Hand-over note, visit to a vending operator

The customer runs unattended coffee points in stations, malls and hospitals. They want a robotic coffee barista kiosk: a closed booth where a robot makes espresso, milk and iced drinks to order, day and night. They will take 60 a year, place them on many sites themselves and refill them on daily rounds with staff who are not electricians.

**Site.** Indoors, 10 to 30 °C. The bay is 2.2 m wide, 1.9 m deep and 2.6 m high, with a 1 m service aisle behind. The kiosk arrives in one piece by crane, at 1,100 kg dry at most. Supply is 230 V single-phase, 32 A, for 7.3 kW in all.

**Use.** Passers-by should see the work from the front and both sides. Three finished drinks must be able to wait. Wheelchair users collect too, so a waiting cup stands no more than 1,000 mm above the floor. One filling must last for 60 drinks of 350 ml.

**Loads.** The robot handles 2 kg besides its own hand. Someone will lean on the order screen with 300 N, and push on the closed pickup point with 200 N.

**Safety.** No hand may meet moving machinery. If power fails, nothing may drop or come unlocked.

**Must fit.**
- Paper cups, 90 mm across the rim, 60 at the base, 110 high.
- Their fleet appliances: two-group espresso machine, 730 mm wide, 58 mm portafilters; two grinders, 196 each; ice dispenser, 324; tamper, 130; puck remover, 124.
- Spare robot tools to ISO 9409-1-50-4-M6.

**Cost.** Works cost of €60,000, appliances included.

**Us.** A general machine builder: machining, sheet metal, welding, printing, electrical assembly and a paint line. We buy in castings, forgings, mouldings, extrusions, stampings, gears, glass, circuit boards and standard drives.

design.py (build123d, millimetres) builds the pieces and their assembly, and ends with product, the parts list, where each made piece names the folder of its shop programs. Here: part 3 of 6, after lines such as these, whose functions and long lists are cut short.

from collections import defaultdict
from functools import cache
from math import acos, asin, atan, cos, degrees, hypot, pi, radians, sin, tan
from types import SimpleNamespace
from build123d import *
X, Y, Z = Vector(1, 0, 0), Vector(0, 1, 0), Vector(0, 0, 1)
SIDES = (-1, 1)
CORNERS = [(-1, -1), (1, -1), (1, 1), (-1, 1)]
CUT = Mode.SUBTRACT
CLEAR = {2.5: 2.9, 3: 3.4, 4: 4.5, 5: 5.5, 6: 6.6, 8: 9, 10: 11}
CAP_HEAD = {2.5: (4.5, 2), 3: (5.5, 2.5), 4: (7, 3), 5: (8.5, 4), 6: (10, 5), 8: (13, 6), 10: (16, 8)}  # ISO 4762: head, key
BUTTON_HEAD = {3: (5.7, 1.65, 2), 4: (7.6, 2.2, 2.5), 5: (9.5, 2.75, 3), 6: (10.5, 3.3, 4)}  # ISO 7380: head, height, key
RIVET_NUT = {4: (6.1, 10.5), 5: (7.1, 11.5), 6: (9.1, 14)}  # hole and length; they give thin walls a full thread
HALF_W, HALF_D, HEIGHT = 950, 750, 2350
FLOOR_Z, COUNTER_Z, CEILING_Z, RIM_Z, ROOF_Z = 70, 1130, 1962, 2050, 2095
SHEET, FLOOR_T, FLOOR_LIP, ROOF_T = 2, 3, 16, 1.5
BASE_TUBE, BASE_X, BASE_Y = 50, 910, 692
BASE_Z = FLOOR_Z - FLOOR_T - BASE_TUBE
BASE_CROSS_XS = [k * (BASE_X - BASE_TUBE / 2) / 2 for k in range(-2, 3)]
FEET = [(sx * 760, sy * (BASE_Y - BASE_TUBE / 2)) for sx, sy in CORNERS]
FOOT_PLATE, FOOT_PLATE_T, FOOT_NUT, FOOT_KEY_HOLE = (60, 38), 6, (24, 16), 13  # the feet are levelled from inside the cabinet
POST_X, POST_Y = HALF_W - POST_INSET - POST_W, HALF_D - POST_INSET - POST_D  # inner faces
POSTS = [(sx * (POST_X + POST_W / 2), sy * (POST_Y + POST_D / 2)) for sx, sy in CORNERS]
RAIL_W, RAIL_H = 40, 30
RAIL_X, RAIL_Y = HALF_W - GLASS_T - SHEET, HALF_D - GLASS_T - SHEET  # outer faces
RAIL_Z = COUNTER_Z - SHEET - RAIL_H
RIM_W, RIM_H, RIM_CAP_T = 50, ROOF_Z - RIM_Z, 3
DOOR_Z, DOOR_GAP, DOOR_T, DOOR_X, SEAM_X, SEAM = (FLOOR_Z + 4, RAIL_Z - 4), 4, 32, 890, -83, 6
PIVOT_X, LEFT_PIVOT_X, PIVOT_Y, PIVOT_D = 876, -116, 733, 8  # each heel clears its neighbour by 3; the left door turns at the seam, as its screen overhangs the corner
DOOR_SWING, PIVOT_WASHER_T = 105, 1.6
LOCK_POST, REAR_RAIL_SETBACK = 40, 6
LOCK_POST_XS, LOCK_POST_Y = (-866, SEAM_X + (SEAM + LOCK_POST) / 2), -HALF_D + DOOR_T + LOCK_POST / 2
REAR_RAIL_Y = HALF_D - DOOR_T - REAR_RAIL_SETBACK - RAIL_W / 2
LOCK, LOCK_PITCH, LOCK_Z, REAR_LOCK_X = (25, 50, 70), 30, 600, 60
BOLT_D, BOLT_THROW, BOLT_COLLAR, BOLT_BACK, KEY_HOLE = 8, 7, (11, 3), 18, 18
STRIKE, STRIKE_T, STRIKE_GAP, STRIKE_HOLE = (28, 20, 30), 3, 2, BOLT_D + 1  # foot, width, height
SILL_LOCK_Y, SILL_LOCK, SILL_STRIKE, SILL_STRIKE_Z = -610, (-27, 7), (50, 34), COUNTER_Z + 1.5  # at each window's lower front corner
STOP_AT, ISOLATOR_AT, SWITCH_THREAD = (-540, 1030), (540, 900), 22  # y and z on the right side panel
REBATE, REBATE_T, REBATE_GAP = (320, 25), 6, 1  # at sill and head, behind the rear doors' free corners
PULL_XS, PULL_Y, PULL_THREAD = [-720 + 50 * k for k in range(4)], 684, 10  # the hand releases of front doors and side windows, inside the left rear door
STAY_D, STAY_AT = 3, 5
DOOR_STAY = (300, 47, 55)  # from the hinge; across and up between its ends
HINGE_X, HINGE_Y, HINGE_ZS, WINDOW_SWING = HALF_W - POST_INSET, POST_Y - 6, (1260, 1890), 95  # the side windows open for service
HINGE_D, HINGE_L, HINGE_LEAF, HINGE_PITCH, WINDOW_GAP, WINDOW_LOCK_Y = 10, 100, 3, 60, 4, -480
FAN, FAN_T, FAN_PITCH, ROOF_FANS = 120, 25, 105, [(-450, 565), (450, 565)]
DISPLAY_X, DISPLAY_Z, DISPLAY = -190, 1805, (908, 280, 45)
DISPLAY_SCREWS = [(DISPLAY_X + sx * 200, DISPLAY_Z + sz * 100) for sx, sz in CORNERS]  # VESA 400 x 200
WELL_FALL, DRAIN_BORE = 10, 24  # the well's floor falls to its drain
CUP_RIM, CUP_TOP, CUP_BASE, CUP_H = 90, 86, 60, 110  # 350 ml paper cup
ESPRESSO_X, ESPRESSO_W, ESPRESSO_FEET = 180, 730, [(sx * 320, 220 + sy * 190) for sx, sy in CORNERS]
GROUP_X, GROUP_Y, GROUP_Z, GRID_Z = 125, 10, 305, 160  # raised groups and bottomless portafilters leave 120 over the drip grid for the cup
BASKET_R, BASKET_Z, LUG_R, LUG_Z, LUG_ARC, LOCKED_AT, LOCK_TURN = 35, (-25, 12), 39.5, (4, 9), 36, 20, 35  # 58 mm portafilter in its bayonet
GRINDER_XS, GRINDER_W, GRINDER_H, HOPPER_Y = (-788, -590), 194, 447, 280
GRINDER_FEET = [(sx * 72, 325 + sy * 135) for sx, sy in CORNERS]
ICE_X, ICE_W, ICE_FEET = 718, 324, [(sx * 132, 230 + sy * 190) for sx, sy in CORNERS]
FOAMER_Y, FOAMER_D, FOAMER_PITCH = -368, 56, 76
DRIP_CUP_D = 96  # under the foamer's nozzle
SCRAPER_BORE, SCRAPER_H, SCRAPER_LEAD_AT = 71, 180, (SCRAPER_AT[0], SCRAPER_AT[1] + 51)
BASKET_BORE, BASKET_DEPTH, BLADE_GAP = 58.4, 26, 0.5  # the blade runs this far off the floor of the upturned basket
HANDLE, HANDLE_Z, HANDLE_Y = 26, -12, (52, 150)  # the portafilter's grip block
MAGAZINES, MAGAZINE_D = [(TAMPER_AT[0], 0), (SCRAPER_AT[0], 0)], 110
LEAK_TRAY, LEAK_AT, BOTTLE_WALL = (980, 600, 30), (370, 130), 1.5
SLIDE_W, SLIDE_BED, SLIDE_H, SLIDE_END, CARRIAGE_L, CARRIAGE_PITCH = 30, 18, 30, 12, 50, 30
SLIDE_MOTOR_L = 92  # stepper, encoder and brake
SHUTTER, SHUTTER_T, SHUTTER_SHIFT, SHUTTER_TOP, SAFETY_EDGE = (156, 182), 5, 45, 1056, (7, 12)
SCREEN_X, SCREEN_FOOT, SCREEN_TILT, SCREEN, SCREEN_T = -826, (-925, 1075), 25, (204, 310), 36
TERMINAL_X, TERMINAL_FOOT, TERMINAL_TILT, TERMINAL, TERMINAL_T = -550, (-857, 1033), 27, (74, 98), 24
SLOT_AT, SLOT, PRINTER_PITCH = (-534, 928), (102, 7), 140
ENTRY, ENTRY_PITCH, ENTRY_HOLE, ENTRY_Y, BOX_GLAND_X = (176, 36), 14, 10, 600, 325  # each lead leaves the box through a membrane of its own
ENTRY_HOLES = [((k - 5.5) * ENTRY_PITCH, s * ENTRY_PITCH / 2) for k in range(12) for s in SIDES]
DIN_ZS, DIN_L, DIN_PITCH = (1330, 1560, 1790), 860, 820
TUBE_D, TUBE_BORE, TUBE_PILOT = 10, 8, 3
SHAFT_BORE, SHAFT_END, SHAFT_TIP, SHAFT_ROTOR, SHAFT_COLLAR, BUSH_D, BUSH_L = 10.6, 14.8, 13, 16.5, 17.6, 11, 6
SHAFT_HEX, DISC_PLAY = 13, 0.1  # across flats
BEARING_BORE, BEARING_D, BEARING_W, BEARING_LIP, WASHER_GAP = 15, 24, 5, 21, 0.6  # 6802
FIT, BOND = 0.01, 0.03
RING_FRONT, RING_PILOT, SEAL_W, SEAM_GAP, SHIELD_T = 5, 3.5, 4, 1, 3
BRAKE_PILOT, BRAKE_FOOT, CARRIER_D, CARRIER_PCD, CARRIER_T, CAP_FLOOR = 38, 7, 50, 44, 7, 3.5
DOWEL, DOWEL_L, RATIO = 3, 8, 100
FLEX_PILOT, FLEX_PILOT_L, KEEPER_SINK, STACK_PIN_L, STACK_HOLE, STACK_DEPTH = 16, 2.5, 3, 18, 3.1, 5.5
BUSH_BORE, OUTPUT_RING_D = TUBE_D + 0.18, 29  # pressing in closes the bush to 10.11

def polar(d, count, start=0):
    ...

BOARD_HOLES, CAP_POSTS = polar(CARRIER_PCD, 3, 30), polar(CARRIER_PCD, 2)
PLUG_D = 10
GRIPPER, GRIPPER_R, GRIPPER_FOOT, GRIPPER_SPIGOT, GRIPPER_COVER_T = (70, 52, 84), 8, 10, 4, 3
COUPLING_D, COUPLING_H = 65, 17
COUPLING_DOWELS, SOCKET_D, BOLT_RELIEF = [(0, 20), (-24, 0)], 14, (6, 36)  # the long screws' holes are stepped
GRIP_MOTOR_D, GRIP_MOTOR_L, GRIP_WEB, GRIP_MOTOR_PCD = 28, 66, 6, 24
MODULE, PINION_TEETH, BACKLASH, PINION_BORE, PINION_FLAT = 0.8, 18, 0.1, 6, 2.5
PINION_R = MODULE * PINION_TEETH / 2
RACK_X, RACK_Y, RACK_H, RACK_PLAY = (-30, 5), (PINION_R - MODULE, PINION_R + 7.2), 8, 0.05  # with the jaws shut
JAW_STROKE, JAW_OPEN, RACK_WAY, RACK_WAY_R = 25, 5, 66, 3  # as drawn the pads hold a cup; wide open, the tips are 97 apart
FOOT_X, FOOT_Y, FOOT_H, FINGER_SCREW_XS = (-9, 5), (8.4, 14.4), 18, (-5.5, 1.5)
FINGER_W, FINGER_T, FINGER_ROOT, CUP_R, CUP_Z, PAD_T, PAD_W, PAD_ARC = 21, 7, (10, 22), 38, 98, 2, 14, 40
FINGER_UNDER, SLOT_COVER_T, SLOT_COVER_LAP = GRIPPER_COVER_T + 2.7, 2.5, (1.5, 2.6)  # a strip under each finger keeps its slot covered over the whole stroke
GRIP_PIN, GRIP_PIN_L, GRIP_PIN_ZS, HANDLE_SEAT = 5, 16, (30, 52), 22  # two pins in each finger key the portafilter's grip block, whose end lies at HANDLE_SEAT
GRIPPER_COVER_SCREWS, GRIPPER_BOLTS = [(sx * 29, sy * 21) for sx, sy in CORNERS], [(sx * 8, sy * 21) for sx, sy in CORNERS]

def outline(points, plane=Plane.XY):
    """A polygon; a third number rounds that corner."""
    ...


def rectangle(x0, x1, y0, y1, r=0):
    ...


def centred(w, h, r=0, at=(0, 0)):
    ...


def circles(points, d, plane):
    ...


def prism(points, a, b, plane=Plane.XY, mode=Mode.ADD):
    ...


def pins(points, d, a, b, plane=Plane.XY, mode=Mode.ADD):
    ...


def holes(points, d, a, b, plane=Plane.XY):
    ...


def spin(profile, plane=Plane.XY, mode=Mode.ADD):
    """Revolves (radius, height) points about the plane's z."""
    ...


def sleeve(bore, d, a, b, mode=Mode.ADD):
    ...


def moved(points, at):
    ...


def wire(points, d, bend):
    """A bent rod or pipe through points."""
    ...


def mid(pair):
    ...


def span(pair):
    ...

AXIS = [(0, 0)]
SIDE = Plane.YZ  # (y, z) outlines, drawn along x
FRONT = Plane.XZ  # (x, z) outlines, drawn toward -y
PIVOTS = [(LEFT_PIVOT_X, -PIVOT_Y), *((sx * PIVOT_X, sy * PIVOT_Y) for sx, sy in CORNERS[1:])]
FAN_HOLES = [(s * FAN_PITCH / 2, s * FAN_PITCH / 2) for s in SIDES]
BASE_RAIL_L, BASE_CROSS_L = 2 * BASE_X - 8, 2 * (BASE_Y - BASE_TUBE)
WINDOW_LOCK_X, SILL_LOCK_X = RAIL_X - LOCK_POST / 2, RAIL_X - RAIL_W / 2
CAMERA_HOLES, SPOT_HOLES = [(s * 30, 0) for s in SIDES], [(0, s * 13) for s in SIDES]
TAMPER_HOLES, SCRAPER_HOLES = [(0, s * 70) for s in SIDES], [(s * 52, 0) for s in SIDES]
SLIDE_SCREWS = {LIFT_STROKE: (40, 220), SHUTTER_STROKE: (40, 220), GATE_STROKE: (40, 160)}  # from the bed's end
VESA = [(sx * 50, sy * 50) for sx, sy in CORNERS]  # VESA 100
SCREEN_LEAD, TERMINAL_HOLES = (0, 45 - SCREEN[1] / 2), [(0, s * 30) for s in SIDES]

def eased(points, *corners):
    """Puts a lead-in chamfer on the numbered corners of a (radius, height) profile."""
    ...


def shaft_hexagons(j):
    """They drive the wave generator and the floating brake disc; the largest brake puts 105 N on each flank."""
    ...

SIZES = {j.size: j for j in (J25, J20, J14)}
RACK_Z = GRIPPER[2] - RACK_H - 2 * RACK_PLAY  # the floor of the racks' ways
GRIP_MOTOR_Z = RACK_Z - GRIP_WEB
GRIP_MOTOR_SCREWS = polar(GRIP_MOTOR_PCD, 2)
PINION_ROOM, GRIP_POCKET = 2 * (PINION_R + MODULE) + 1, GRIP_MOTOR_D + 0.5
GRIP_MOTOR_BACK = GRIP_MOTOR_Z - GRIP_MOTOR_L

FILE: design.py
@cache
def make_gripper_body():
    w, d, h = GRIPPER
    with BuildPart() as part:
        prism(centred(w, d, GRIPPER_R), COUPLING_H, h)
        holes(AXIS, GRIP_POCKET, COUPLING_H, GRIP_MOTOR_Z)
        holes(AXIS, 10, GRIP_MOTOR_Z, RACK_Z)
        holes(AXIS, PINION_ROOM, RACK_Z, h)
        for s in SIDES:
            prism(centred(RACK_WAY, span(RACK_Y) + 2 * RACK_PLAY, RACK_WAY_R, (0, s * mid(RACK_Y))), RACK_Z, h, mode=CUT)
        holes(GRIPPER_BOLTS, CLEAR[4], COUPLING_H, h)
        holes(GRIPPER_BOLTS, BOLT_RELIEF[0], COUPLING_H, COUPLING_H + BOLT_RELIEF[1])
        holes(COUPLING_DOWELS, DOWEL + 2 * FIT, COUPLING_H, COUPLING_H + 6)
        holes(GRIP_MOTOR_SCREWS, CLEAR[2.5], GRIP_MOTOR_Z, h)
        holes(GRIP_MOTOR_SCREWS, 5, RACK_Z, h)
        holes(GRIPPER_COVER_SCREWS, 3, h - 10, h)
    return part.part


def jaw_slots():
    """Their ends stop the fingers' feet."""
    x0, x1, y0, y1 = FOOT_X[0], FOOT_X[1] + JAW_STROKE, FOOT_Y[0] - 0.4, FOOT_Y[1] + 0.4
    return [rectangle(x0, x1, y0, y1), rectangle(-x1, -x0, -y1, -y0)]


@cache
def make_gripper_cover():
    with BuildPart() as part:
        prism(centred(*GRIPPER[:2], GRIPPER_R), 0, GRIPPER_COVER_T)
        for slot in jaw_slots():
            prism(slot, 0, GRIPPER_COVER_T, mode=CUT)
        holes(GRIPPER_COVER_SCREWS, CLEAR[3], 0, GRIPPER_COVER_T)
        holes(GRIPPER_BOLTS, CLEAR[4], 0, GRIPPER_COVER_T)
    return part.part


def gear_outline(teeth):
    """20 degree involute teeth, the first on the x axis."""
    pitch = MODULE * teeth / 2
    base, tip, root, involute = pitch * cos(radians(20)), pitch + MODULE, pitch - 1.25 * MODULE, lambda a: tan(a) - a
    half = lambda r: (pi * MODULE / 2 - BACKLASH) / (2 * pitch) + involute(radians(20)) - involute(acos(min(1, base / r)))
    at = lambda r, a: (r * cos(a), r * sin(a))
    with BuildSketch() as sketch:
        with BuildLine():
            for k in range(teeth):
                a, step = 2 * pi * k / teeth, 2 * pi / teeth
                for s in SIDES:
                    Line(at(root, a + s * half(root)), at(base, a + s * half(base)))
                    ThreePointArc(*[at(r, a + s * half(r)) for r in (base, pitch, tip)])
                ThreePointArc(*[at(tip, a + s * half(tip)) for s in (-1, 0, 1)])
                ThreePointArc(at(root, a + half(root)), at(root, a + step / 2), at(root, a + step - half(root)))
        make_face()
    return sketch.sketch


PINION_W = RACK_H - 1


def flatted(play=0):
    """The gear motor's 6 mm D shaft."""
    with BuildSketch() as sketch:
        Circle(PINION_BORE / 2 + play)
        add(outline(rectangle(PINION_FLAT + play, PINION_BORE, -PINION_BORE, PINION_BORE)), mode=CUT)
    return sketch.sketch


@cache
def make_pinion():
    with BuildPart() as part:
        extrude(gear_outline(PINION_TEETH), PINION_W, dir=Z)
        extrude(flatted(BOND / 2), PINION_W, dir=Z, mode=CUT)
    return part.part


def rack_gaps():
    """One gap faces the pinion's tooth with the jaws as drawn."""
    return [k * pi * MODULE - JAW_OPEN for k in range(-10, 5)]


@cache
def make_rack():
    flank, half = tan(radians(20)), pi * MODULE / 4
    with BuildPart() as part:
        prism(rectangle(*RACK_X, *RACK_Y), 0, RACK_H)
        for x in rack_gaps():
            prism([(x + s * (half - depth * flank), PINION_R + depth) for s, depth in ((-1, -MODULE), (1, -MODULE), (1, 1.25 * MODULE), (-1, 1.25 * MODULE))], 0, RACK_H, mode=CUT)
        holes([(x, mid(FOOT_Y)) for x in FINGER_SCREW_XS], 3, 0, RACK_H)
    return part.part


CUP_X = -JAW_OPEN  # the cup's centre, from a finger in the shut position


def finger_outline(foot):
    """Seen along the cup's axis; its height counts from the top of the rack."""
    inner, outer, (x0, x1), under = CUP_R + PAD_T, CUP_R + PAD_T + FINGER_T, FINGER_ROOT, FINGER_UNDER
    at = lambda r, a: (CUP_X + r * cos(radians(a)), CUP_Z + r * sin(radians(a)))
    heel, back, tip = -degrees(acos((x0 - CUP_X) / inner)), -degrees(acos((x1 - CUP_X) / outer)), PAD_ARC + 6
    root = [(FOOT_X[1], under), (FOOT_X[1], 0), (FOOT_X[0], 0), (FOOT_X[0], FOOT_H), (x0, FOOT_H)] if foot else [(x0, under)]
    with BuildSketch(FRONT) as sketch:
        with BuildLine():
            Polyline(at(outer, back), (x1, under), *root, at(inner, heel))
            ThreePointArc(at(inner, heel), at(inner, 0), at(inner, tip))
            Line(at(inner, tip), at(outer, tip))
            ThreePointArc(at(outer, tip), at(outer, 0), at(outer, back))
        make_face()
        for corner, r in [(at(outer, back), 30), (at(inner, heel), 6), (at(inner, tip), 2), (at(outer, tip), 3), ((x1, under), 3)] + [((FOOT_X[1], under), 1.6)] * foot:
            fillet(sketch.vertices().sort_by_distance((*corner, 0))[0], r)
    return sketch.sketch


@cache
def make_finger():
    with BuildPart() as part:
        extrude(Pos(0, FOOT_Y[1], 0) * finger_outline(True), span(FOOT_Y), dir=-Y)
        extrude(Pos(0, FOOT_Y[1], 0) * finger_outline(False), FINGER_W, dir=-Y)
        holes([(x, mid(FOOT_Y)) for x in FINGER_SCREW_XS], CLEAR[3], 0, FOOT_H)
        holes([(0, z) for z in GRIP_PIN_ZS], GRIP_PIN, FINGER_ROOT[0], FINGER_ROOT[1] + 4, SIDE)
    return part.part


@cache
def make_slot_cover():
    """It slides on the gripper's cover, and the finger's foot passes through it."""
    x, y = JAW_STROKE + SLOT_COVER_LAP[0], SLOT_COVER_LAP[1]
    with BuildPart() as part:
        prism(rectangle(FOOT_X[0] - x, FOOT_X[1] + x, FOOT_Y[0] - y, FOOT_Y[1] + y, 1.5), 0, SLOT_COVER_T)
        prism(rectangle(FOOT_X[0] - 0.15, FOOT_X[1] + 1.2, FOOT_Y[0] - 0.15, FOOT_Y[1] + 0.15), 0, SLOT_COVER_T, mode=CUT)
    return part.part


@cache
def make_finger_pad():
    """A strip, bent round the cup's axis (z)."""
    with BuildPart() as part:
        revolve(outline(rectangle(CUP_R, CUP_R + PAD_T, -PAD_W / 2, PAD_W / 2), FRONT), Axis.Z, 2 * PAD_ARC)
    return part.part


# ======== Bought: fasteners and small parts

def hexagon(across):
    return polar(across / cos(radians(30)), 6)


def shank(d, length):
    return [(0, -length), (0.38 * d, -length), (d / 2, 0.12 * d - length), (d / 2, 0)]


@cache
def make_cap_screw(d, length):
    head, key = CAP_HEAD[d]
    with BuildPart() as part:
        spin([*shank(d, length), (head / 2, 0), (head / 2, 0.9 * d), (head / 2 - 0.08 * d, d), (0, d)])
        prism(hexagon(key), 0.45 * d, d, mode=CUT)
    return part.part


@cache
def make_button_screw(d, length):
    head, height, key = BUTTON_HEAD[d]
    with BuildPart() as part:
        spin([*shank(d, length), (head / 2, 0), (head / 2, 0.15 * height), (0.42 * head, 0.55 * height), (0.62 * key, height), (0, height)])
        prism(hexagon(key), 0.4 * height, height, mode=CUT)
    return part.part


@cache
def make_nut(d, across, height):
    with BuildPart() as part:
        prism(hexagon(across), 0, height)
        holes(AXIS, d, 0, height)
    return part.part


@cache
def make_pin(d, length):
    with BuildPart() as part:
        pins(AXIS, d, 0, length)
        chamfer(part.edges().filter_by(GeomType.CIRCLE), 0.1 * d)
    return part.part


@cache
def make_ring(bore, d, width):
    with BuildPart() as part:
        sleeve(bore, d, 0, width)
    return part.part


@cache
def make_pivot_screw():
    """ISO 7379 shoulder screw."""
    with BuildPart() as part:
        spin([*shank(6, 11), (PIVOT_D / 2, 0), (PIVOT_D / 2, 8), (6.5, 8), (6.5, 13.5), (0, 13.5)])
        prism(hexagon(4), 10, 13.5, mode=CUT)
    return part.part


@cache
def make_levelling_foot():
    with BuildPart() as part:
        spin([(0, 0), (24, 0), (24, 4), (12, 8), (8, 8), (8, 45), (0, 45)])
        prism(hexagon(8), 37, 45, mode=CUT)
    return part.part


@cache
def make_rivet_nut(d):
    """Flush with the face; the bulge that setting raises behind the wall is left off"""
    hole, length = RIVET_NUT[d]
    with BuildPart() as part:
        sleeve(d, hole, -length, 0)
    return part.part


@cache
def make_weld_stud():
    """With its lug and nut."""
    with BuildPart() as part:
        spin([(0, 0), (12, 0), (12, 2), (6, 2), (6, 3.5), (3, 3.5), (3, 12), (0, 12)])
        prism(hexagon(10), 3.5, 8.5)
    return part.part


@cache
def make_stay_stud():
    with BuildPart() as part:
        spin([(0, 0), (10, 0), (10, 2), (4, 2), (4, STAY_AT + 3), (7, STAY_AT + 3), (7, STAY_AT + 5), (0, STAY_AT + 5)])
    return part.part


@cache
def make_door_stay():
    """A cord that is tied round two studs. It hangs slack, and comes taut at the end of the swing."""
    reach, gap, rise = DOOR_STAY
    sag = reach * sin(radians(DOOR_SWING) / 2 + gap / reach / 2) - gap / 4 - rise / 2
    with BuildPart() as part:
        wire([(0, 0, -6), (0, 0, -sag), (gap, 0, -sag), (gap, 0, rise - 6)], STAY_D, gap / 2 - 0.5)
        for eye in (SIDE, Plane((gap, 0, rise), Y, X)):
            spin(rectangle(4, 8, -2, 2), eye)
    return part.part


@cache
def make_release_pull():
    """z looks out of its plate. Its plunger is not drawn apart"""
    r = PULL_THREAD / 2
    with BuildPart() as part:
        spin([(0, -34), (r - 1, -34), (r - 1, -14), (r, -14), (r, 0), (8, 0), (8, 4), (4, 4), (4, 16), (13, 18), (13, 26, 4), (0, 26)])
    return part.part


@cache
def make_cable_entry():
    """It snaps into a wall of the switch box. The membranes that close its holes are not drawn"""
    w, d = ENTRY
    with BuildPart() as part:
        prism(centred(w + 12, d + 12, 10), 0, 4)
        prism(centred(w, d, 4), -SHEET, 0)
        prism(centred(w + 1, d + 1, 4.5), -SHEET - 2, -SHEET)
        holes(ENTRY_HOLES, ENTRY_HOLE, -SHEET - 2, 4)
    return part.part


HINGE_PIN, HINGE_BACK = 6, POST_Y - HINGE_Y


@cache
def make_hinge_base():
    """Its leaf lies on the post."""
    end, inner = HINGE_L / 2, HINGE_L / 4 + 0.1
    with BuildPart() as part:
        pins(AXIS, HINGE_PIN, -end, end)
        prism(rectangle(-40, -HINGE_D / 2 - 2, HINGE_BACK - HINGE_LEAF, HINGE_BACK), -end, end)
        for a, b in ((-end, -inner), (inner, end)):
            pins(AXIS, HINGE_D, a, b)
            prism(rectangle(-HINGE_D, 0, HINGE_BACK - HINGE_LEAF, HINGE_BACK), a, b)
        holes([(POSTS[2][0] - HINGE_X, s * HINGE_PITCH / 2) for s in SIDES], CLEAR[5], -HINGE_BACK, 0, FRONT)
    return part.part


@cache
def make_hinge_leaf():
    end, face = HINGE_L / 4, RAIL_X - HINGE_X
    with BuildPart() as part:
        pins(AXIS, HINGE_D, -end, end)
        prism(rectangle(face - HINGE_LEAF, face, -40, -1), -end, end)
        holes(AXIS, HINGE_PIN + 0.1, -end, end)
    return part.part

@cache
def make_grommet(d, t=SHEET):
    r = d / 2
    with BuildPart() as part:
        spin([(r - 3, -t - 3), (r - 0.5, -t - 3), (r + 0.5, -t - 1), (r + 0.5, -t), (r, -t), (r, 0), (r + 4, 0), (r + 4, 2), (r - 3, 2)])
    return part.part


@cache
def make_gland():
    with BuildPart() as part:
        prism(hexagon(33), 0, 6)
        spin([(7.5, -12), (12.5, -12), (12.5, 0), (15, 0), (15, 30, 5), (7.5, 30)])
        holes(AXIS, 15, 0, 6)
    return part.part


# ======== Bought: parts of the joint units

def race(j, gap):
    r, z = j.inner_d / 2 + gap, mid((RING_FRONT, j.ring_w))
    return [(r, z - 3), (r + 2, z - 1), (r + 2, z + 1), (r, z + 3)]


@cache
def make_output_outer(size):
    j = SIZES[size]
    with BuildPart() as part:
        spin([(j.ring_d / 2, j.ring_w), (j.ring_d / 2, RING_FRONT + 1), (j.ring_d / 2 - 0.5, RING_FRONT), (j.inner_d / 2 + 0.05, RING_FRONT), *race(j, 0.05), (j.inner_d / 2 + 0.05, j.ring_w)])
        holes(j.ring_holes, CLEAR[j.ring_screw[0]], 0, j.ring_w)
    return part.part


@cache
def make_output_inner(size):
    j, bore = SIZES[size], (TUBE_D + BOND) / 2
    with BuildPart() as part:
        spin([(bore, j.ring_w), (bore, 0), (j.inner_d / 2, 0), *race(j, 0), (j.inner_d / 2, j.ring_w)])
        holes(j.out_holes, CLEAR[j.out_screw[0]], 0, j.ring_w)
        holes(AXIS, FLEX_PILOT, j.ring_w - FLEX_PILOT_L - 0.5, j.ring_w)
        for z in (0, j.ring_w - DOWEL_L / 2):
            holes(j.dowel, DOWEL, z, z + DOWEL_L / 2)
        holes(j.keepers, CLEAR[2.5], 0, j.ring_w)
        holes(j.keepers, 5, 0, KEEPER_SINK)
    return part.part


@cache
def make_rotor_bearing(outer):
    """The row of balls is drawn with the outer ring, and runs in the inner ring's groove."""
    rim, land, row, half = (BEARING_D / 2, 9.2, 8.65, 0.5) if outer else (BEARING_BORE / 2, 8.95, 8.6, 0.53)
    w, a, b = BEARING_W, BEARING_W / 2 - half, BEARING_W / 2 + half
    with BuildPart() as part:
        spin([(rim, 0), (rim, w), (land, w), (land, b), (row, b), (row, a), (land, a), (land, 0)])
    return part.part


@cache
def make_circular_spline(size):
    j = SIZES[size]
    with BuildPart() as part:
        sleeve(j.cup_d + 0.1, j.spline_d, j.spline, j.shield)
        sleeve(j.cup_d + 0.1, j.pilot_d - 2 * FIT, j.spline - 2, j.spline)
        holes(AXIS, j.pilot_d, j.shield - 1.2, j.shield)
        holes(j.ring_holes, CLEAR[j.ring_screw[0]], j.spline, j.shield)
        holes(j.stack_pin, DOWEL, j.spline, j.shield)
    return part.part


@cache
def make_flexspline(size):
    j = SIZES[size]
    r, boss, z, wall = j.cup_d / 2, j.out_pcd / 2 + j.out_screw[0], j.ring_w, 0.7
    with BuildPart() as part:
        spin([(5.5, z), (boss, z), (boss, z + 2), (r, z + 2), (r, j.shield - 1.5), (r - wall, j.shield - 1.5), (r - wall, z + 2 + wall), (boss, z + 2 + wall), (boss, z + j.boss), (5.5, z + j.boss)])
        spin(eased(rectangle(5.5, FLEX_PILOT / 2 - FIT, z - FLEX_PILOT_L, z), 1))  # its pilot in the output ring
        holes(j.out_holes, j.out_screw[0], z, z + j.boss)
        holes(j.dowel, DOWEL + 2 * FIT, z, z + j.boss)
        holes(j.keepers, 2.5, z, z + j.boss)
    return part.part


@cache
def make_wave_generator(size):
    j = SIZES[size]
    a, b = shaft_hexagons(j)[0]
    with BuildPart() as part:
        pins(AXIS, j.cup_d - 1.5, a, j.shield - 1.5)
        pins(AXIS, SHAFT_COLLAR, a, j.bearing_1)
        prism(hexagon(SHAFT_HEX + BOND), a, j.bearing_1, mode=CUT)
        holes(AXIS, BEARING_BORE + 0.2, b - 0.5, j.bearing_1)
    return part.part


@cache
def make_stator(size):
    j = SIZES[size]
    with BuildPart() as part:
        sleeve(j.rotor_d + 0.8, j.stator_d, j.stator, j.stator + j.stator_l)
    return part.part


@cache
def make_rotor(size):
    j = SIZES[size]
    with BuildPart() as part:
        sleeve(SHAFT_ROTOR, j.rotor_d, j.stator + 2, j.stator + j.stator_l - 2)
    return part.part


@cache
def make_brake(size):
    j = SIZES[size]
    with BuildPart() as part:
        sleeve(22, j.motor_d, 0, j.brake_t)
        sleeve(22, BRAKE_PILOT - 4 * FIT, j.brake_t, j.brake_t + 0.6)
        holes(AXIS, BRAKE_PILOT, 0, 1.2)
        holes(AXIS, j.brake_pcd - 7, 2.4, 4.1)
        holes(j.brake_holes, CLEAR[2.5], 0, BRAKE_FOOT)
        holes(j.brake_holes, 5, BRAKE_FOOT, j.brake_t)
        holes(BOARD_HOLES, 2.5, j.brake_t - 5, j.brake_t)
    return part.part


@cache
def make_brake_disc(size):
    j = SIZES[size]
    with BuildPart() as part:
        pins(AXIS, 20, 1.5, j.brake_t - 1.3)
        pins(AXIS, j.brake_pcd - 8, 2.5, 4)
        prism(hexagon(SHAFT_HEX + DISC_PLAY), 0, j.brake_t, mode=CUT)
    return part.part


@cache
def make_output_seal(size):
    """Drawn free: its seat and the bearing squeeze it by a tenth or more."""
    j = SIZES[size]
    with BuildPart() as part:
        sleeve(j.ring_d - 0.6, j.seal_d + 0.3, 0, SEAL_W)
    return part.part


@cache
def make_motor_ring():
    with BuildPart() as part:
        spin([(SHAFT_TIP / 2, -1), (10, -1), (10, 1), (18, 1), (18, 5.5), (OUTPUT_RING_D / 2 + 0.7, 5.5), (OUTPUT_RING_D / 2 + 0.7, 3), (SHAFT_TIP / 2, 3)])
    return part.part


@cache
def make_plug():
    with BuildPart() as part:
        spin([(0, 0), (PLUG_D / 2 + 0.2, 0, 1), (PLUG_D / 2 + 0.2, 3), (0, 3)])
    return part.part


@cache
def make_grip_motor():
    with BuildPart() as part:
        pins(AXIS, GRIP_MOTOR_D, -GRIP_MOTOR_L, 0)
        pins(AXIS, 9.9, 0, 2)
        holes(AXIS, PINION_BORE + 0.1, -10, 2)
        holes(GRIP_MOTOR_SCREWS, 2.5, -6, 0)
    return part.part


@cache
def make_grip_shaft():
    with BuildPart() as part:
        pins(AXIS, PINION_BORE, 0, 10 + GRIP_WEB + 0.5)
        extrude(flatted(), 10 + GRIP_WEB + 0.5 + PINION_W, dir=Z)
    return part.part


# ======== Bought: appliances. Each stands on the counter, with y as in the kiosk

def feet(points, d, height):
    pins(points, d, 0, height)
    holes(points[::2], 6, 0, 14)


ESPRESSO_HOOD = [(450, 110), (450, 485), (-5, 485, 70), (-58, 400), (-52, 372), (110, 372), (110, GRID_Z), (-78, GRID_Z, 4), (-78, 135), (-55, 110)]
ESPRESSO_HALF = ESPRESSO_W / 2 - 18
WAND_X, WAND_Y, WAND_D, WAND_GRIP_Z, KEY_XS = 325, -62, 10, (262, 308), (253, 307)
GASKET_Z = (BASKET_Z[1] - 0.9, BASKET_Z[1] + 7.1)  # drawn free: the locked portafilter squeezes it by a tenth


def sector(r, a, b, start, arc, plane=Plane.XY, mode=Mode.ADD):
    """Part of a ring, from inside the basket's wall out to r."""
    turned = Plane(plane.location * Rot(0, 0, start))
    revolve(outline(rectangle(BASKET_R - 1, r, a, b), Plane(turned.origin, turned.x_dir, -turned.y_dir)), Axis(plane.origin, plane.z_dir), arc, mode=mode)


@cache
def make_espresso_body():
    x = ESPRESSO_HALF
    with BuildPart() as part:
        prism(ESPRESSO_HOOD, -x, x, SIDE)
        prism(rectangle(110 - 30, 110, 318, 372), -x, x, SIDE)
        for s in SIDES:
            prism([(40, 485), (450, 485), (450, 525), (250, 525, 600)], s * (x - 3) - 3, s * (x - 3) + 3, SIDE)  # cup rail
            head = Plane((s * GROUP_X, GROUP_Y, GROUP_Z))
            spin([(BASKET_R + 0.2, 0), (44, 0), (44, 24), (34, 30), (34, 372 - GROUP_Z), (0, 372 - GROUP_Z), (0, GASKET_Z[1]), (BASKET_R + 0.2, GASKET_Z[1])], head)
            for turn in (LOCKED_AT, LOCKED_AT + 180):  # the bayonet's grooves and notches; their ramps are left off
                sector(LUG_R + 0.5, LUG_Z[0], LUG_Z[1] + 0.5, turn - LOCK_TURN - LUG_ARC / 2, LUG_ARC + LOCK_TURN, head, CUT)
                sector(LUG_R + 0.5, 0, LUG_Z[0], turn - LOCK_TURN - LUG_ARC / 2, LUG_ARC + 2, head, CUT)
            wire([(s * 290, 0, 375), (s * 290, 0, 325), (s * WAND_X, WAND_Y, 335), (s * WAND_X, WAND_Y, 215)], WAND_D, 14)  # steam wand
            spin([(0, 200), (5, 200), (8, 210), (8, 222), (0, 232)], Plane((s * WAND_X, WAND_Y, 0)))
        prism(rectangle(444, 450, 485, 525), -x, x, SIDE)
        wire([(-235, 20, 375), (-235, 20, 320), (-235, -20, 310), (-235, -25, 262)], 16, 12)  # hot water spout
        pins([(-238, 231)], 56, -110, -104, FRONT)  # the gauge's rim
        prism(rectangle(109, 112, 303, 306), -x, x, SIDE, CUT)  # seam of the back panel
        pins([(-190, 288)], 10, -110, -107, FRONT)  # pilot lamp
        for k in range(9):
            prism(centred(2 * x - 40, 7, at=(0, -58 + 18 * k)), GRID_Z - 3, GRID_Z, mode=CUT)  # drip grid
    return part.part


@cache
def make_espresso_plinth():
    with BuildPart() as part:
        prism([(-60, 55), (450, 55), (450, 110), (-55, 110)], -ESPRESSO_HALF, ESPRESSO_HALF, SIDE)
        feet(ESPRESSO_FEET, 44, 55)
    return part.part


@cache
def make_espresso_side():
    with BuildPart() as part:
        prism([(450, 55), (450, 490), (0, 490, 75), (-56, 395), (-45, 368), (110, 368, 30), (110, 150, 20), (-70, 150, 10), (-60, 55)], 0, ESPRESSO_W / 2 - ESPRESSO_HALF, SIDE)
    return part.part


HOOD_FACE = Plane((0, -58, 400), X, Vector(0, -85, 53))


@cache
def make_espresso_lever():
    """On the slope of the hood."""
    with BuildPart() as part:
        spin([(0, 0), (20, 0), (14, 22, 4), (0, 22)])
        prism([(-10, 10), (4, 10), (44, 62, 3), (35, 68, 3)], -8, 8, SIDE)
    return part.part


@cache
def make_espresso_keys():
    """Two keys, one over the other."""
    with BuildPart() as part:
        prism(centred(24, 26, 2), 0, 1)
        for s in SIDES:
            prism(centred(22, 10, 2, (0, s * 7)), 1, 3)
    return part.part


@cache
def make_espresso_switch():
    with BuildPart() as part:
        prism(centred(30, 40, 5), 0, 8)
    return part.part


@cache
def make_portafilter():
    """Bottomless, with a 58 mm basket and two lugs."""
    bottom, top = BASKET_Z
    with BuildPart() as part:
        spin([(0, bottom), (BASKET_R, bottom, 6), (BASKET_R, top), (BASKET_BORE / 2, top), (BASKET_BORE / 2, top - BASKET_DEPTH, 4), (0, top - BASKET_DEPTH)])
        for turn in (0, 180):
            sector(LUG_R, *LUG_Z, turn - LUG_ARC / 2, LUG_ARC)
        pins([(0, HANDLE_Z)], 14, BASKET_R - 3, HANDLE_Y[0], FRONT)
    return part.part


@cache
def make_portafilter_handle():
    """A square grip block with two cross holes for the fingers' pins; it is long enough to keep their tips off the basket."""
    with BuildPart() as part:
        prism(centred(HANDLE, HANDLE, 6, (0, HANDLE_Z)), *HANDLE_Y, FRONT)
        r, half = GRIP_PIN / 2 + 0.05, HANDLE / 2
        for z in GRIP_PIN_ZS:
            spin([(0, -half), (r + 0.8, -half), (r, 0.8 - half), (r, half - 0.8), (r + 0.8, half), (0, half)], Plane((0, z - HANDLE_SEAT - HANDLE_Y[1], HANDLE_Z), Y, X), CUT)
    return part.part


GRINDER_FACE = Plane((0, 84.5, 381.5), X, Vector(0, -131, 15))


@cache
def make_grinder_body():
    x = GRINDER_W / 2
    with BuildPart() as part:
        prism([(490, 28), (490, GRINDER_H, 6), (92, GRINDER_H), (77, 316), (160, 316), (160, 78), (80, 78, 3), (80, 28)], -x, x, SIDE)
        prism(rectangle(-x + 10, x - 10, 90, 152, 4), 75, 78, mode=CUT)
        prism(rectangle(-52, 52, 150, 162, 4), 268, 316)  # holder behind the spout
        prism(rectangle(-x, x, 158, 160), 28, 78, mode=CUT)  # seam of the drip tray
        prism(rectangle(2 - x, x - 2, 158, 160), 28, 78)
        feet(GRINDER_FEET, 22, 28)
        spin([(0, GRINDER_H), (45, GRINDER_H), (25, GRINDER_H + 18, 20), (0, GRINDER_H + 20)], Plane((0, HOPPER_Y, 0)))
    return part.part


@cache
def make_grinder_screen():
    with BuildPart() as part:
        prism(centred(GRINDER_W - 22, 116, 6), 0, 3)
    return part.part


@cache
def make_grinder_spout():
    with BuildPart() as part:
        spin([(0, -68), (6, -68), (6, -54), (30, -54, 3), (30, 0), (0, 0)])
    return part.part


HOPPER_H, HOPPER_R = 146, (70, 96)


@cache
def make_hopper():
    with BuildPart() as part:
        spin([(46, 0), (HOPPER_R[0], 0), (HOPPER_R[1], HOPPER_H), (HOPPER_R[1] - 3, HOPPER_H), (HOPPER_R[0] - 2.5, 3), (46, 3)])
    return part.part


@cache
def make_hopper_lid():
    with BuildPart() as part:
        spin([(0, 0), (HOPPER_R[1] + 2, 0), (HOPPER_R[1] + 2, 9, 5), (60, 15), (16, 16), (16, 30, 3), (0, 30)])
    return part.part


@cache
def make_ice_dispenser():
    x = ICE_W / 2
    with BuildPart() as part:
        prism([(470, 50), (470, 655), (-98, 655, 4), (-88, 480, 900), (-56, 320), (-4, 320), (-4, 130), (-88, 130, 3), (-88, 50)], -x, x, SIDE)
        prism([(-110, 660), (-92, 660), (-80, 480), (-44, 315), (-110, 315)], -70, 85, SIDE, CUT)
        loft([outline(rectangle(-70, -70 + w, y, -40), Plane.XY.offset(z)) for w, y, z in ((30, -53, 320), (4, -82, 480))])  # rib beside the chute
        prism(rectangle(-x + 10, x - 10, -78, -12, 5), 124, 130, mode=CUT)
        for k in range(4):
            prism(centred(2 * x - 20, 6, at=(0, -69 + 16 * k)), 124, 130)  # drip grid
        prism(rectangle(-125, 125, -10, 40, 5), 130, 320, mode=CUT)  # room for the cup
        pins([(0, -20)], 40, 300, 320)
        feet(ICE_FEET, 32, 50)
    return part.part


@cache
def make_tap_base():
    with BuildPart() as part:
        spin([(0, -22), (6, -22), (6, 0), (26, 0), (26, 8), (21, 10), (18, 48, 3), (0, 48)])
    return part.part


@cache
def make_tap_spout():
    with BuildPart() as part:
        wire([(0, 0, 48), (0, 0, 212), (58, 0, 156)], 12, 20)
    return part.part


@cache
def make_foamer():
    with BuildPart() as part:
        spin([(0, -12), (6, -12), (8, -3), (FOAMER_PITCH / 2 + 8, -3), (FOAMER_PITCH / 2 + 8, 0), (FOAMER_D / 2, 0), (FOAMER_D / 2, 70), (0, 70)])
        holes(polar(FOAMER_PITCH, 2), CLEAR[4], -3, 0)
    return part.part


@cache
def make_tamper():
    with BuildPart() as part:
        prism([(-95, 0), (95, 0), (95, 380, 20), (-95, 380, 20), (-95, 250), (10, 250, 10), (10, 150, 10), (-95, 150)], -65, 65, SIDE)
        pins([(0, -45)], 58, 230, 250)
        holes(TAMPER_HOLES, 6, 0, 14)
    return part.part


@cache
def make_scraper():
    """The upturned portafilter lies on its rim by the lugs. The grounds fall past the gear motor into the bin."""
    r = SCRAPER_BORE / 2
    with BuildPart() as part:
        spin([(r, 0), (62, 0), (62, 20), (44, 24), (44, SCRAPER_H), (r, SCRAPER_H)])
        prism(centred(6, SCRAPER_BORE + 2), 60, 90)
        pins(AXIS, 28, 50, 150)
        holes(AXIS, 8.1, 130, 150)
        holes(SCRAPER_HOLES, 6, 0, 14)
    return part.part


@cache
def make_scraper_blade():
    x, top = BASKET_BORE / 2 - 1, SCRAPER_H - (BASKET_Z[1] - LUG_Z[1]) + BASKET_DEPTH - BLADE_GAP
    with BuildPart() as part:
        pins(AXIS, 8, 130, SCRAPER_H)
        prism([(-x, SCRAPER_H - 10), (x, SCRAPER_H - 10), (x, top, 4), (-x, top, 4)], -1.5, 1.5, FRONT)
    return part.part


@cache
def make_magazine():
    r = MAGAZINE_D / 2
    with BuildPart() as part:
        spin([(0, -560), (r, -560), (r, 0), (r + 10, 0), (r + 10, 5, 3), (46, 5), (46, -500), (0, -500)])
    return part.part


@cache
def make_cup_stack():
    with BuildPart() as part:
        spin([(0, 0), (CUP_RIM / 2, 0), (CUP_RIM / 2, 500), (CUP_TOP / 2, 500), (CUP_BASE / 2, 500 + CUP_H), (0, 500 + CUP_H)])
    return part.part


@cache
def make_display():
    with BuildPart() as part:
        prism(centred(*DISPLAY[:2], 3), 0, DISPLAY[2])
        prism(centred(DISPLAY[0] - 14, DISPLAY[1] - 14), DISPLAY[2] - 1, DISPLAY[2], mode=CUT)
        holes(moved(DISPLAY_SCREWS, (-DISPLAY_X, -DISPLAY_Z)), 6, 0, 12)
    return part.part


@cache
def make_camera():
    with BuildPart() as part:
        spin([(0, 0), (46, 0), (46, -14), (41, -17), (41, -56, 38), (0, -56)])
        holes(CAMERA_HOLES, 4, -10, 0)
    return part.part


@cache
def make_spot_lamp():
    with BuildPart() as part:
        spin([(0, 0), (20, 0), (20, -9), (6, -11), (6, -52), (0, -52)])
        pins(AXIS, 32, -14, 40, Plane((0, 0, -56), z_dir=(0.6, -0.5, -0.6)))
        holes(SPOT_HOLES, 4, -8, 0)
    return part.part


@cache
def make_touchscreen():
    with BuildPart() as part:
        prism(centred(SCREEN[0] - 9, SCREEN[1] - 9, 3), 0, SCREEN_T - 2 * SHEET)
        holes(VESA, 4, 0, 8)
    return part.part


@cache
def make_terminal():
    with BuildPart() as part:
        prism(centred(*TERMINAL, 5), 0, TERMINAL_T)
        prism(centred(52, 38, 2, (0, 24)), TERMINAL_T - 1, TERMINAL_T, mode=CUT)
        prism(centred(56, 10, at=(0, -TERMINAL[1] / 2)), 8, 10, mode=CUT)  # card slot
        holes(TERMINAL_HOLES, 4, 0, 8)
    return part.part


@cache
def make_keypad():
    with BuildPart() as part:
        prism(centred(58, 46, 2), 0, 0.8)
        for x, y in ((14 * (i - 1.5), 11 * (k - 1.5)) for i in range(4) for k in range(4)):
            prism(centred(11, 8, at=(x, y)), 0.8, 2.4)
    return part.part


# ======== Bought: what the cabinet hides

@cache
def make_printer():
    with BuildPart() as part:
        prism(rectangle(-58, 58, -50, 50, 4), 0, 130)
        prism(centred(PRINTER_PITCH + 16, 24, 4), 0, 3)
        holes(polar(PRINTER_PITCH, 2), CLEAR[4], 0, 3)
        prism(centred(84, 3, at=(0, 30)), 0, 20, mode=CUT)
    return part.part


LOCKS = {**dict.fromkeys(("Door", "Front"), (-LOCK_POST / 2, LOCK[2] - LOCK_POST / 2)), "Window": (-LOCK_POST / 2, LOCK_POST / 2), "Sill": SILL_LOCK}  # each case's ends along z
BOLT_ZS = {kind: 0 if kind == "Sill" else ends[1] - BOLT_BACK for kind, ends in LOCKS.items()}


@cache
def make_lock(kind):
    """z looks at the door, and the bolt shoots along x. Its spring, solenoid and contacts are not drawn"""
    bolt = [(0, BOLT_ZS[kind])]
    with BuildPart() as part:
        prism(rectangle(0, LOCK[0], -LOCK[1] / 2, LOCK[1] / 2, 2), *LOCKS[kind])
        holes([(s * LOCK_PITCH / 2, 0) for s in SIDES], CLEAR[4], 0, LOCK[0], SIDE)
        holes(bolt, BOLT_COLLAR[0] + 0.2, 3, 3 + BOLT_THROW + BOLT_COLLAR[1], SIDE)
        holes(bolt, BOLT_D + 0.1, 3, LOCK[0], SIDE)
        if kind == "Door":
            prism(centred(8, 2, at=(LOCK[0] / 2, 0)), LOCKS[kind][1] - 8, LOCKS[kind][1], mode=CUT)  # keyway of the release
    return part.part


@cache
def make_bolt(kind):
    """Shot, in its lock's coordinates."""
    r, collar = BOLT_D / 2, 3 + BOLT_THROW
    tip = LOCK[0] + BOLT_THROW + (SILL_STRIKE_Z - STRIKE_GAP - RAIL_Z) * (kind == "Sill")
    with BuildPart() as part:
        spin([(0, collar), (BOLT_COLLAR[0] / 2, collar), (BOLT_COLLAR[0] / 2, collar + BOLT_COLLAR[1]), (r, collar + BOLT_COLLAR[1]), (r, tip - 1), (r - 1, tip), (0, tip)], Plane((0, 0, BOLT_ZS[kind]), Y, X))
    return part.part


@cache
def make_stop_button():
    """22 mm panel mounting; z looks out of the panel."""
    r = SWITCH_THREAD / 2
    with BuildPart() as part:
        spin([(0, -45), (r - 1, -45), (r - 1, -14), (r, -14), (r, 0), (15, 0), (15, 14), (20, 14), (20, 26, 8), (0, 28)])
    return part.part


@cache
def make_isolator():
    """22 mm panel mounting; z looks out of the panel."""
    with BuildPart() as part:
        prism(centred(54, 54, 4), -SHEET - 62, -SHEET)
        pins(AXIS, SWITCH_THREAD, -SHEET, 10)
    return part.part


@cache
def make_isolator_handle():
    with BuildPart() as part:
        spin([(SWITCH_THREAD / 2, 0), (30, 0), (30, 14, 3), (0, 14), (0, 12), (SWITCH_THREAD / 2, 12)])
        prism(centred(12, 52, 5), 14, 28)
    return part.part


@cache
def make_eye_bolt():
    """DIN 580, M20."""
    with BuildPart() as part:
        spin([*shank(20, 30), (20, 0), (20, 7), (14, 14), (0, 14)])
        revolve(circles([(0, 7)], 16, FRONT), Axis((0, 0, 35), X))
    return part.part


@cache
def make_safety_edge():
    with BuildPart() as part:
        prism([(-SAFETY_EDGE[0] / 2, 0), (SAFETY_EDGE[0] / 2, 0), (SAFETY_EDGE[0] / 2, SAFETY_EDGE[1], 3), (-SAFETY_EDGE[0] / 2, SAFETY_EDGE[1], 3)], 4 - SHUTTER[0] / 2, SHUTTER[0] / 2 - 4, SIDE)
    return part.part


@cache
def make_tap_valve():
    """It screws onto the tap's tail."""
    with BuildPart() as part:
        spin([(6, 0), (10, 0), (10, -14), (17, -14), (17, -56), (4, -56), (4, -66), (0, -66), (0, -12), (6, -12)])
    return part.part


@cache
def make_drip_cup():
    """A funnel whose tail passes through the counter."""
    r, tail = DRIP_CUP_D / 2, DRAIN_BORE / 2
    with BuildPart() as part:
        spin([(r + 4, 0), (r + 4, 1), (r - 1, 1), (r - 1, -4), (tail - 1, -19), (tail - 1, -70), (tail, -70), (tail, -19.8), (r, -4.8), (r, 0)])
    return part.part


@cache
def make_level_switch():
    """Its hook hangs on the bucket's wall, which lies on -x."""
    with BuildPart() as part:
        prism([(-6, -40), (-3, -40), (-3, 0), (0, 0), (0, -60), (30, -60), (30, -56), (3, -56), (3, 3), (-6, 3)], -15, 15, FRONT)
        spin([(0, -60), (4, -60), (4, -70), (12, -70), (12, -95), (0, -95)], Plane((18, 0, 0)))
    return part.part


@cache
def make_leak_sensor():
    with BuildPart() as part:
        spin([(0, 0), (20, 0), (20, 14, 3), (0, 14)])
    return part.part


@cache
def make_tool_socket():
    with BuildPart() as part:
        pins(AXIS, SOCKET_D + 10 * FIT, -GRIPPER_SPIGOT, GRIP_MOTOR_BACK)
    return part.part


@cache
def make_slide_bed(stroke):
    """It hangs from the origin, with its carriage toward +y and its motor below."""
    length = stroke + CARRIAGE_L + 2 * SLIDE_END
    with BuildPart() as part:
        prism([(-11, 0), (11, 0), (11, 6), (SLIDE_W / 2, 10), (SLIDE_W / 2, SLIDE_BED), (-SLIDE_W / 2, SLIDE_BED), (-SLIDE_W / 2, 10), (-11, 6)], -length, 0)
        for z in (0, SLIDE_END - length):
            prism(rectangle(-SLIDE_W / 2, SLIDE_W / 2, 0, SLIDE_H - 1), z - SLIDE_END, z)
        prism(centred(28, 28, 3, (0, 15)), -length - SLIDE_MOTOR_L, -length)
        holes([(0, -drop) for drop in SLIDE_SCREWS[stroke]], 4, -9, 0, FRONT)
    return part.part


@cache
def make_carriage():
    x = SLIDE_W / 2 + 0.05
    with BuildPart() as part:
        prism([(x + 5, 6), (x + 5, SLIDE_H), (-x - 5, SLIDE_H), (-x - 5, 6), (-11.1, 6), (-x, 9.95), (-x, SLIDE_BED + 0.05), (x, SLIDE_BED + 0.05), (x, 9.95), (11.1, 6)], -CARRIAGE_L / 2, CARRIAGE_L / 2)
        holes([(0, s * CARRIAGE_PITCH / 2) for s in SIDES], 4, -SLIDE_H, 10.5 - SLIDE_H, FRONT)
    return part.part


@cache
def make_cup_sensor():
    with BuildPart() as part:
        spin([(0, -SHEET - 7), (6, -SHEET - 7), (6, 0), (9, 0), (9, 30), (0, 30)])
    return part.part


@cache
def make_fan():
    with BuildPart() as part:
        prism(centred(FAN, FAN, 7), 0, FAN_T)
        sleeve(44, FAN - 6, 0, FAN_T, CUT)
        for x, y in polar(FAN - 4, 4):
            prism(centred(abs(x) + 5, abs(y) + 5, at=(x / 2, y / 2)), FAN_T - 4, FAN_T)
        holes(FAN_HOLES, CLEAR[4], 0, FAN_T)
    return part.part


@cache
def make_din_rail():
    """EN 60715, 35 x 7.5."""
    half = [(13.5, 0), (13.5, 6.5), (17.5, 6.5), (17.5, 7.5), (12.5, 7.5), (12.5, 1)]
    with BuildPart() as part:
        prism(half + [(-y, z) for y, z in half[::-1]], -DIN_L / 2, DIN_L / 2, SIDE)
        holes(polar(DIN_PITCH, 2), CLEAR[4], 0, 1)
    return part.part


@cache
def make_din_unit(w, h, d):
    """A stepped case whose clips take the lips of the rail."""
    half = [(0, 7.5), (17.5, 7.5), (17.5, 6.5), (16.9, 6.5), (17.5, 4), (h / 2, 4), (h / 2, 0.75 * d), (h / 4, 0.75 * d), (h / 4, d), (0, d)]
    with BuildPart() as part:
        prism(half[1:-1] + [(-y, z) for y, z in half[-2:0:-1]], -w / 2, w / 2, SIDE)
    return part.part


@cache
def make_fridge():
    with BuildPart() as part:
        prism(rectangle(-220, 220, -200, 249, 8), 20, 680)
        prism(rectangle(-218, 218, -249, -200, 14), 50, 676)
        pins([(sx * 180, 25 + sy * 180) for sx, sy in CORNERS], 36, 0, 20)
    return part.part


@cache
def make_bottle(d, height, neck):
    r, wall = d / 2, BOTTLE_WALL
    with BuildPart() as part:
        spin([(0, 0), (r, 0, d / 10), (r, 0.7 * height, d / 5), (neck / 2, 0.87 * height), (neck / 2, height), (neck / 2 - wall, height), (neck / 2 - wall, 0.87 * height - wall),
              (r - wall, 0.7 * height - wall, d / 5), (r - wall, wall, d / 10), (0, wall)])
    return part.part


@cache
def make_bin(w, d, height):
    with BuildPart() as part:
        prism(centred(w, d, 30), 0, height)
        prism(centred(w - 6, d - 6, 27), 3, height, mode=CUT)
    return part.part


@cache
def make_pump(w, d, height, heads):
    with BuildPart() as part:
        prism(centred(w, d, 8), 0, height)
        pins([((k - (heads - 1) / 2) * w / heads, height / 2) for k in range(heads)], 0.7 * min(height, w / heads), d / 2, d / 2 + 25, FRONT)
    return part.part


@cache
def make_strainer():
    with BuildPart() as part:
        spin([(0, 0), (10, 0, 2), (10, 16, 4), (3, 16), (3, 24), (0, 24)])
    return part.part


@cache
def make_drain():
    """32 mm tail; it is welded under the floor, so that nothing stands proud."""
    with BuildPart() as part:
        spin([(DRAIN_BORE / 2, -40), (16, -40), (16, -2), (22, -2), (22, 0), (DRAIN_BORE / 2, 0)])
    return part.part


@cache
def make_espresso_gauge():
    with BuildPart() as part:
        pins(AXIS, 46, 0, 1.5)
        prism([(-3, -5), (2, -6), (1, 18), (0, 18)], 1.5, 2.5)  # needle
    return part.part


@cache
def make_stud():
    with BuildPart() as part:
        spin([(0, 0), (2, 0), (2, 11.5), (1.55, 12), (0, 12)])
    return part.part


# ======== Where each copy goes, what it moves with, and the order of assembly

places, bodies, joins, groups = defaultdict(list), defaultdict(list, frame=[]), [], []
joints, stops, loops, slings, couples, drives, cables, bolts_drawn = [], [], [], [], [], [], [], defaultdict(dict)


def copy(name, place, body="frame"):
    places[name].append(place.location if isinstance(place, Plane) else place)
    bodies[body].append(f"{name}-{len(places[name])}")
    return bodies[body][-1]


def put(steps, copies, way=Z, travel=40, path=None):
    step = {"path": path} if path else {"from": way, "travel": travel}
    steps.append({"put": [copies] if isinstance(copies, str) else list(copies), **step})
    return copies


def group(name, steps):
    groups.append({"group": name, "steps": steps})
    return "@" + name


def fix(steps, name, place, to=(), how="weld", way=Z, travel=40, body="frame", path=None, fitted=()):
    """Puts one copy in and joins it to those named. fitted: the nuts and studs that it gets first."""
    aside = []
    one = put(aside, copy(name, place, body))
    for small, points, face, hold, side in fitted:
        joins.extend([one, c, hold] if hold == "weld" else [c, one, hold] for c in put(aside, [copy(small, Plane(p, z_dir=face), body) for p in points], face * side, 16))
    put(steps, group(f"fitted {one.lower()}", aside) if fitted else one, way, travel, path)
    joins.extend([one, other, how] for other in ([to] if isinstance(to, str) else to))
    return one


def nuts(d, points, face):
    return f"Rivet nut M{d}", points, face, "crimp", 1


def studs(kind, points, face):
    return f"{kind} stud", points, face, "weld", 1


def screws(steps, kind, d, length, points, way, body="frame", via=()):
    """way: where the heads look; via: the further moves that lead out of the kiosk."""
    return put(steps, [copy(f"{kind} M{d}x{length}", Plane(p, z_dir=way), body) for p in points], way, length + 2, via and [way * (length + 2), *via])


def spread(plane, points, z):
    return [plane.from_local_coords((x, y, z)) for x, y in points]


def along(direction, x, y, z):
    return Plane((x, y, z), direction, Z)


order = []
UNDER_THE_COUNTER, FROM_THE_REAR = [Z * -120, Y * 1400], [Z * 40, Y * 1400]

# Each door has an earth lead from the floor, and a stay cord from the rail over it
LEAF_WAYS = (-1, -1, -1, 1)
FLOOR_EARTHS = [Vector(x + 60 * way, y - 70 * sy, FLOOR_Z) for (x, y), (sx, sy), way in zip(PIVOTS, CORNERS, LEAF_WAYS)]
DOOR_EARTHS = [Vector(x + 50 * way, sy * (HALF_D - SHEET), 400) for (x, y), (sx, sy), way in zip(PIVOTS, CORNERS, LEAF_WAYS)]
FRAME_STAYS = [Vector(x + DOOR_STAY[0] * way, *((HALF_D - RIM_W, RIM_Z + RIM_H / 2) if y > 0 else (RAIL_W - RAIL_Y, RAIL_Z + RAIL_H / 2))) for (x, y), way in zip(PIVOTS, LEAF_WAYS)]
DOOR_STAYS = [Vector(stay.X, earth.Y, stay.Z - DOOR_STAY[2]) for stay, earth in zip(FRAME_STAYS, DOOR_EARTHS)]
REBATE_Y = HALF_D - DOOR_T - REBATE_GAP
PANEL_EARTHS = {s: Vector(s * (HALF_W - SHEET), 580, 200) for s in SIDES}
COUNTER_EARTH = Vector(400, 440, COUNTER_Z - SHEET)

LOCKS_ON = [*(Plane((x + LOCK_POST / 2, LOCK_POST_Y, LOCK_Z), X, -Y) for x in LOCK_POST_XS),
            *(Plane((s * REAR_LOCK_X, REAR_RAIL_Y + REAR_RAIL_SETBACK, RAIL_Z + RAIL_H), Z, Y) for s in (1, -1))]
WINDOW_LOCKS_ON = [Plane((s * WINDOW_LOCK_X, WINDOW_LOCK_Y, RIM_Z), -Z, s * X) for s in SIDES]
SILL_LOCKS_ON = [Plane((s * SILL_LOCK_X, SILL_LOCK_Y, RAIL_Z - LOCK[0]), Z, s * X) for s in SIDES]


def lock_holes(place, height=0):
    return [place.from_local_coords((height, s * LOCK_PITCH / 2, 0)) for s in SIDES]


def fit_lock(steps, kind, place, leaf):
    """A spring shoots the bolt; its solenoid, or the key or release cable, draws it back. A sill lock lies with its bolt toward the rail."""
    way, name = place.x_dir * (-1 if kind == "Sill" else 1), f"{leaf} {'sill bolt' if kind == 'Sill' else 'bolt'}"
    lock, bolt = put(steps, [copy(f"{kind} lock", place), copy(f"{kind} bolt", place, name)], way, 45)
    screws(steps, "Cap screw", 4, 35, lock_holes(place, LOCK[0] * (kind != "Sill")), way)
    joints.append({"name": name, "type": "slide", "on": "frame", "moves": name, "at": place.from_local_coords((LOCK[0], 0, BOLT_ZS[kind])), "axis": -place.x_dir, "range": [0, BOLT_THROW],
                   "holds_by": [lock, bolt]})
    stops.extend({"joint": name, "at": end, "between": [bolt, lock]} for end in (0, BOLT_THROW))
    bolts_drawn[leaf][name] = bolt, place.x_dir * -BOLT_THROW
    return lock


def fit_strike(steps, kind, place, leaf, body):
    fix(steps, "Strike", Plane(place.from_local_coords((LOCK[0] + STRIKE_GAP + STRIKE[0] / 2, 0, LOCKS[kind][1])), place.x_dir, -place.z_dir), leaf, way=-place.z_dir, body=body)


def hang(name, steps, way, travel, at, axis, swing):
    """A door or window goes in, and swings, with its bolts drawn."""
    put(order, group(name, steps), way, travel)
    order[-1]["aside"] = dict(bolts_drawn[name].values())
    joints.append({"name": name, "type": "hinge", "on": "frame", "moves": name, "at": at, "axis": axis, "range": [0, swing], "after": dict.fromkeys(bolts_drawn[name], BOLT_THROW)})

def fit_stay(name, body, points, inward):
    """The cord is tied to a stud on the door and to one on the frame, and ends the swing."""
    ends = [f"Stay stud-{k}" for p in points for k, place in enumerate(places["Stay stud"], 1) if place.position == p]
    cord = fix(order, name, Plane(points[0] + inward * STAY_AT, inward, Z), ends, "tie", -Z, 10)
    slings.append([cord, "frame", body])


# ---- The welded frame
base_rails = put(order, [copy("Base rail", Pos(0, y, BASE_Z + BASE_TUBE / 2)) for x, y in FEET[1:3]])
base_crosses = [fix(order, "Base cross", along(Y, x, 0, BASE_Z + BASE_TUBE / 2), base_rails, travel=60) for x in BASE_CROSS_XS]
for x, y in FEET:
    fix(order, "Foot plate", Pos(x, y, BASE_Z - FOOT_PLATE_T), base_rails[y > 0], way=-Z, travel=24, fitted=[("Foot nut", [(x, y, BASE_Z)], Z, "weld", 1)])
for s in SIDES:
    fix(order, "Base cap", Plane((s * BASE_RAIL_L / 2, FEET[2][1], BASE_Z + BASE_TUBE / 2), Y, s * X), base_rails[1], way=s * X, travel=10)
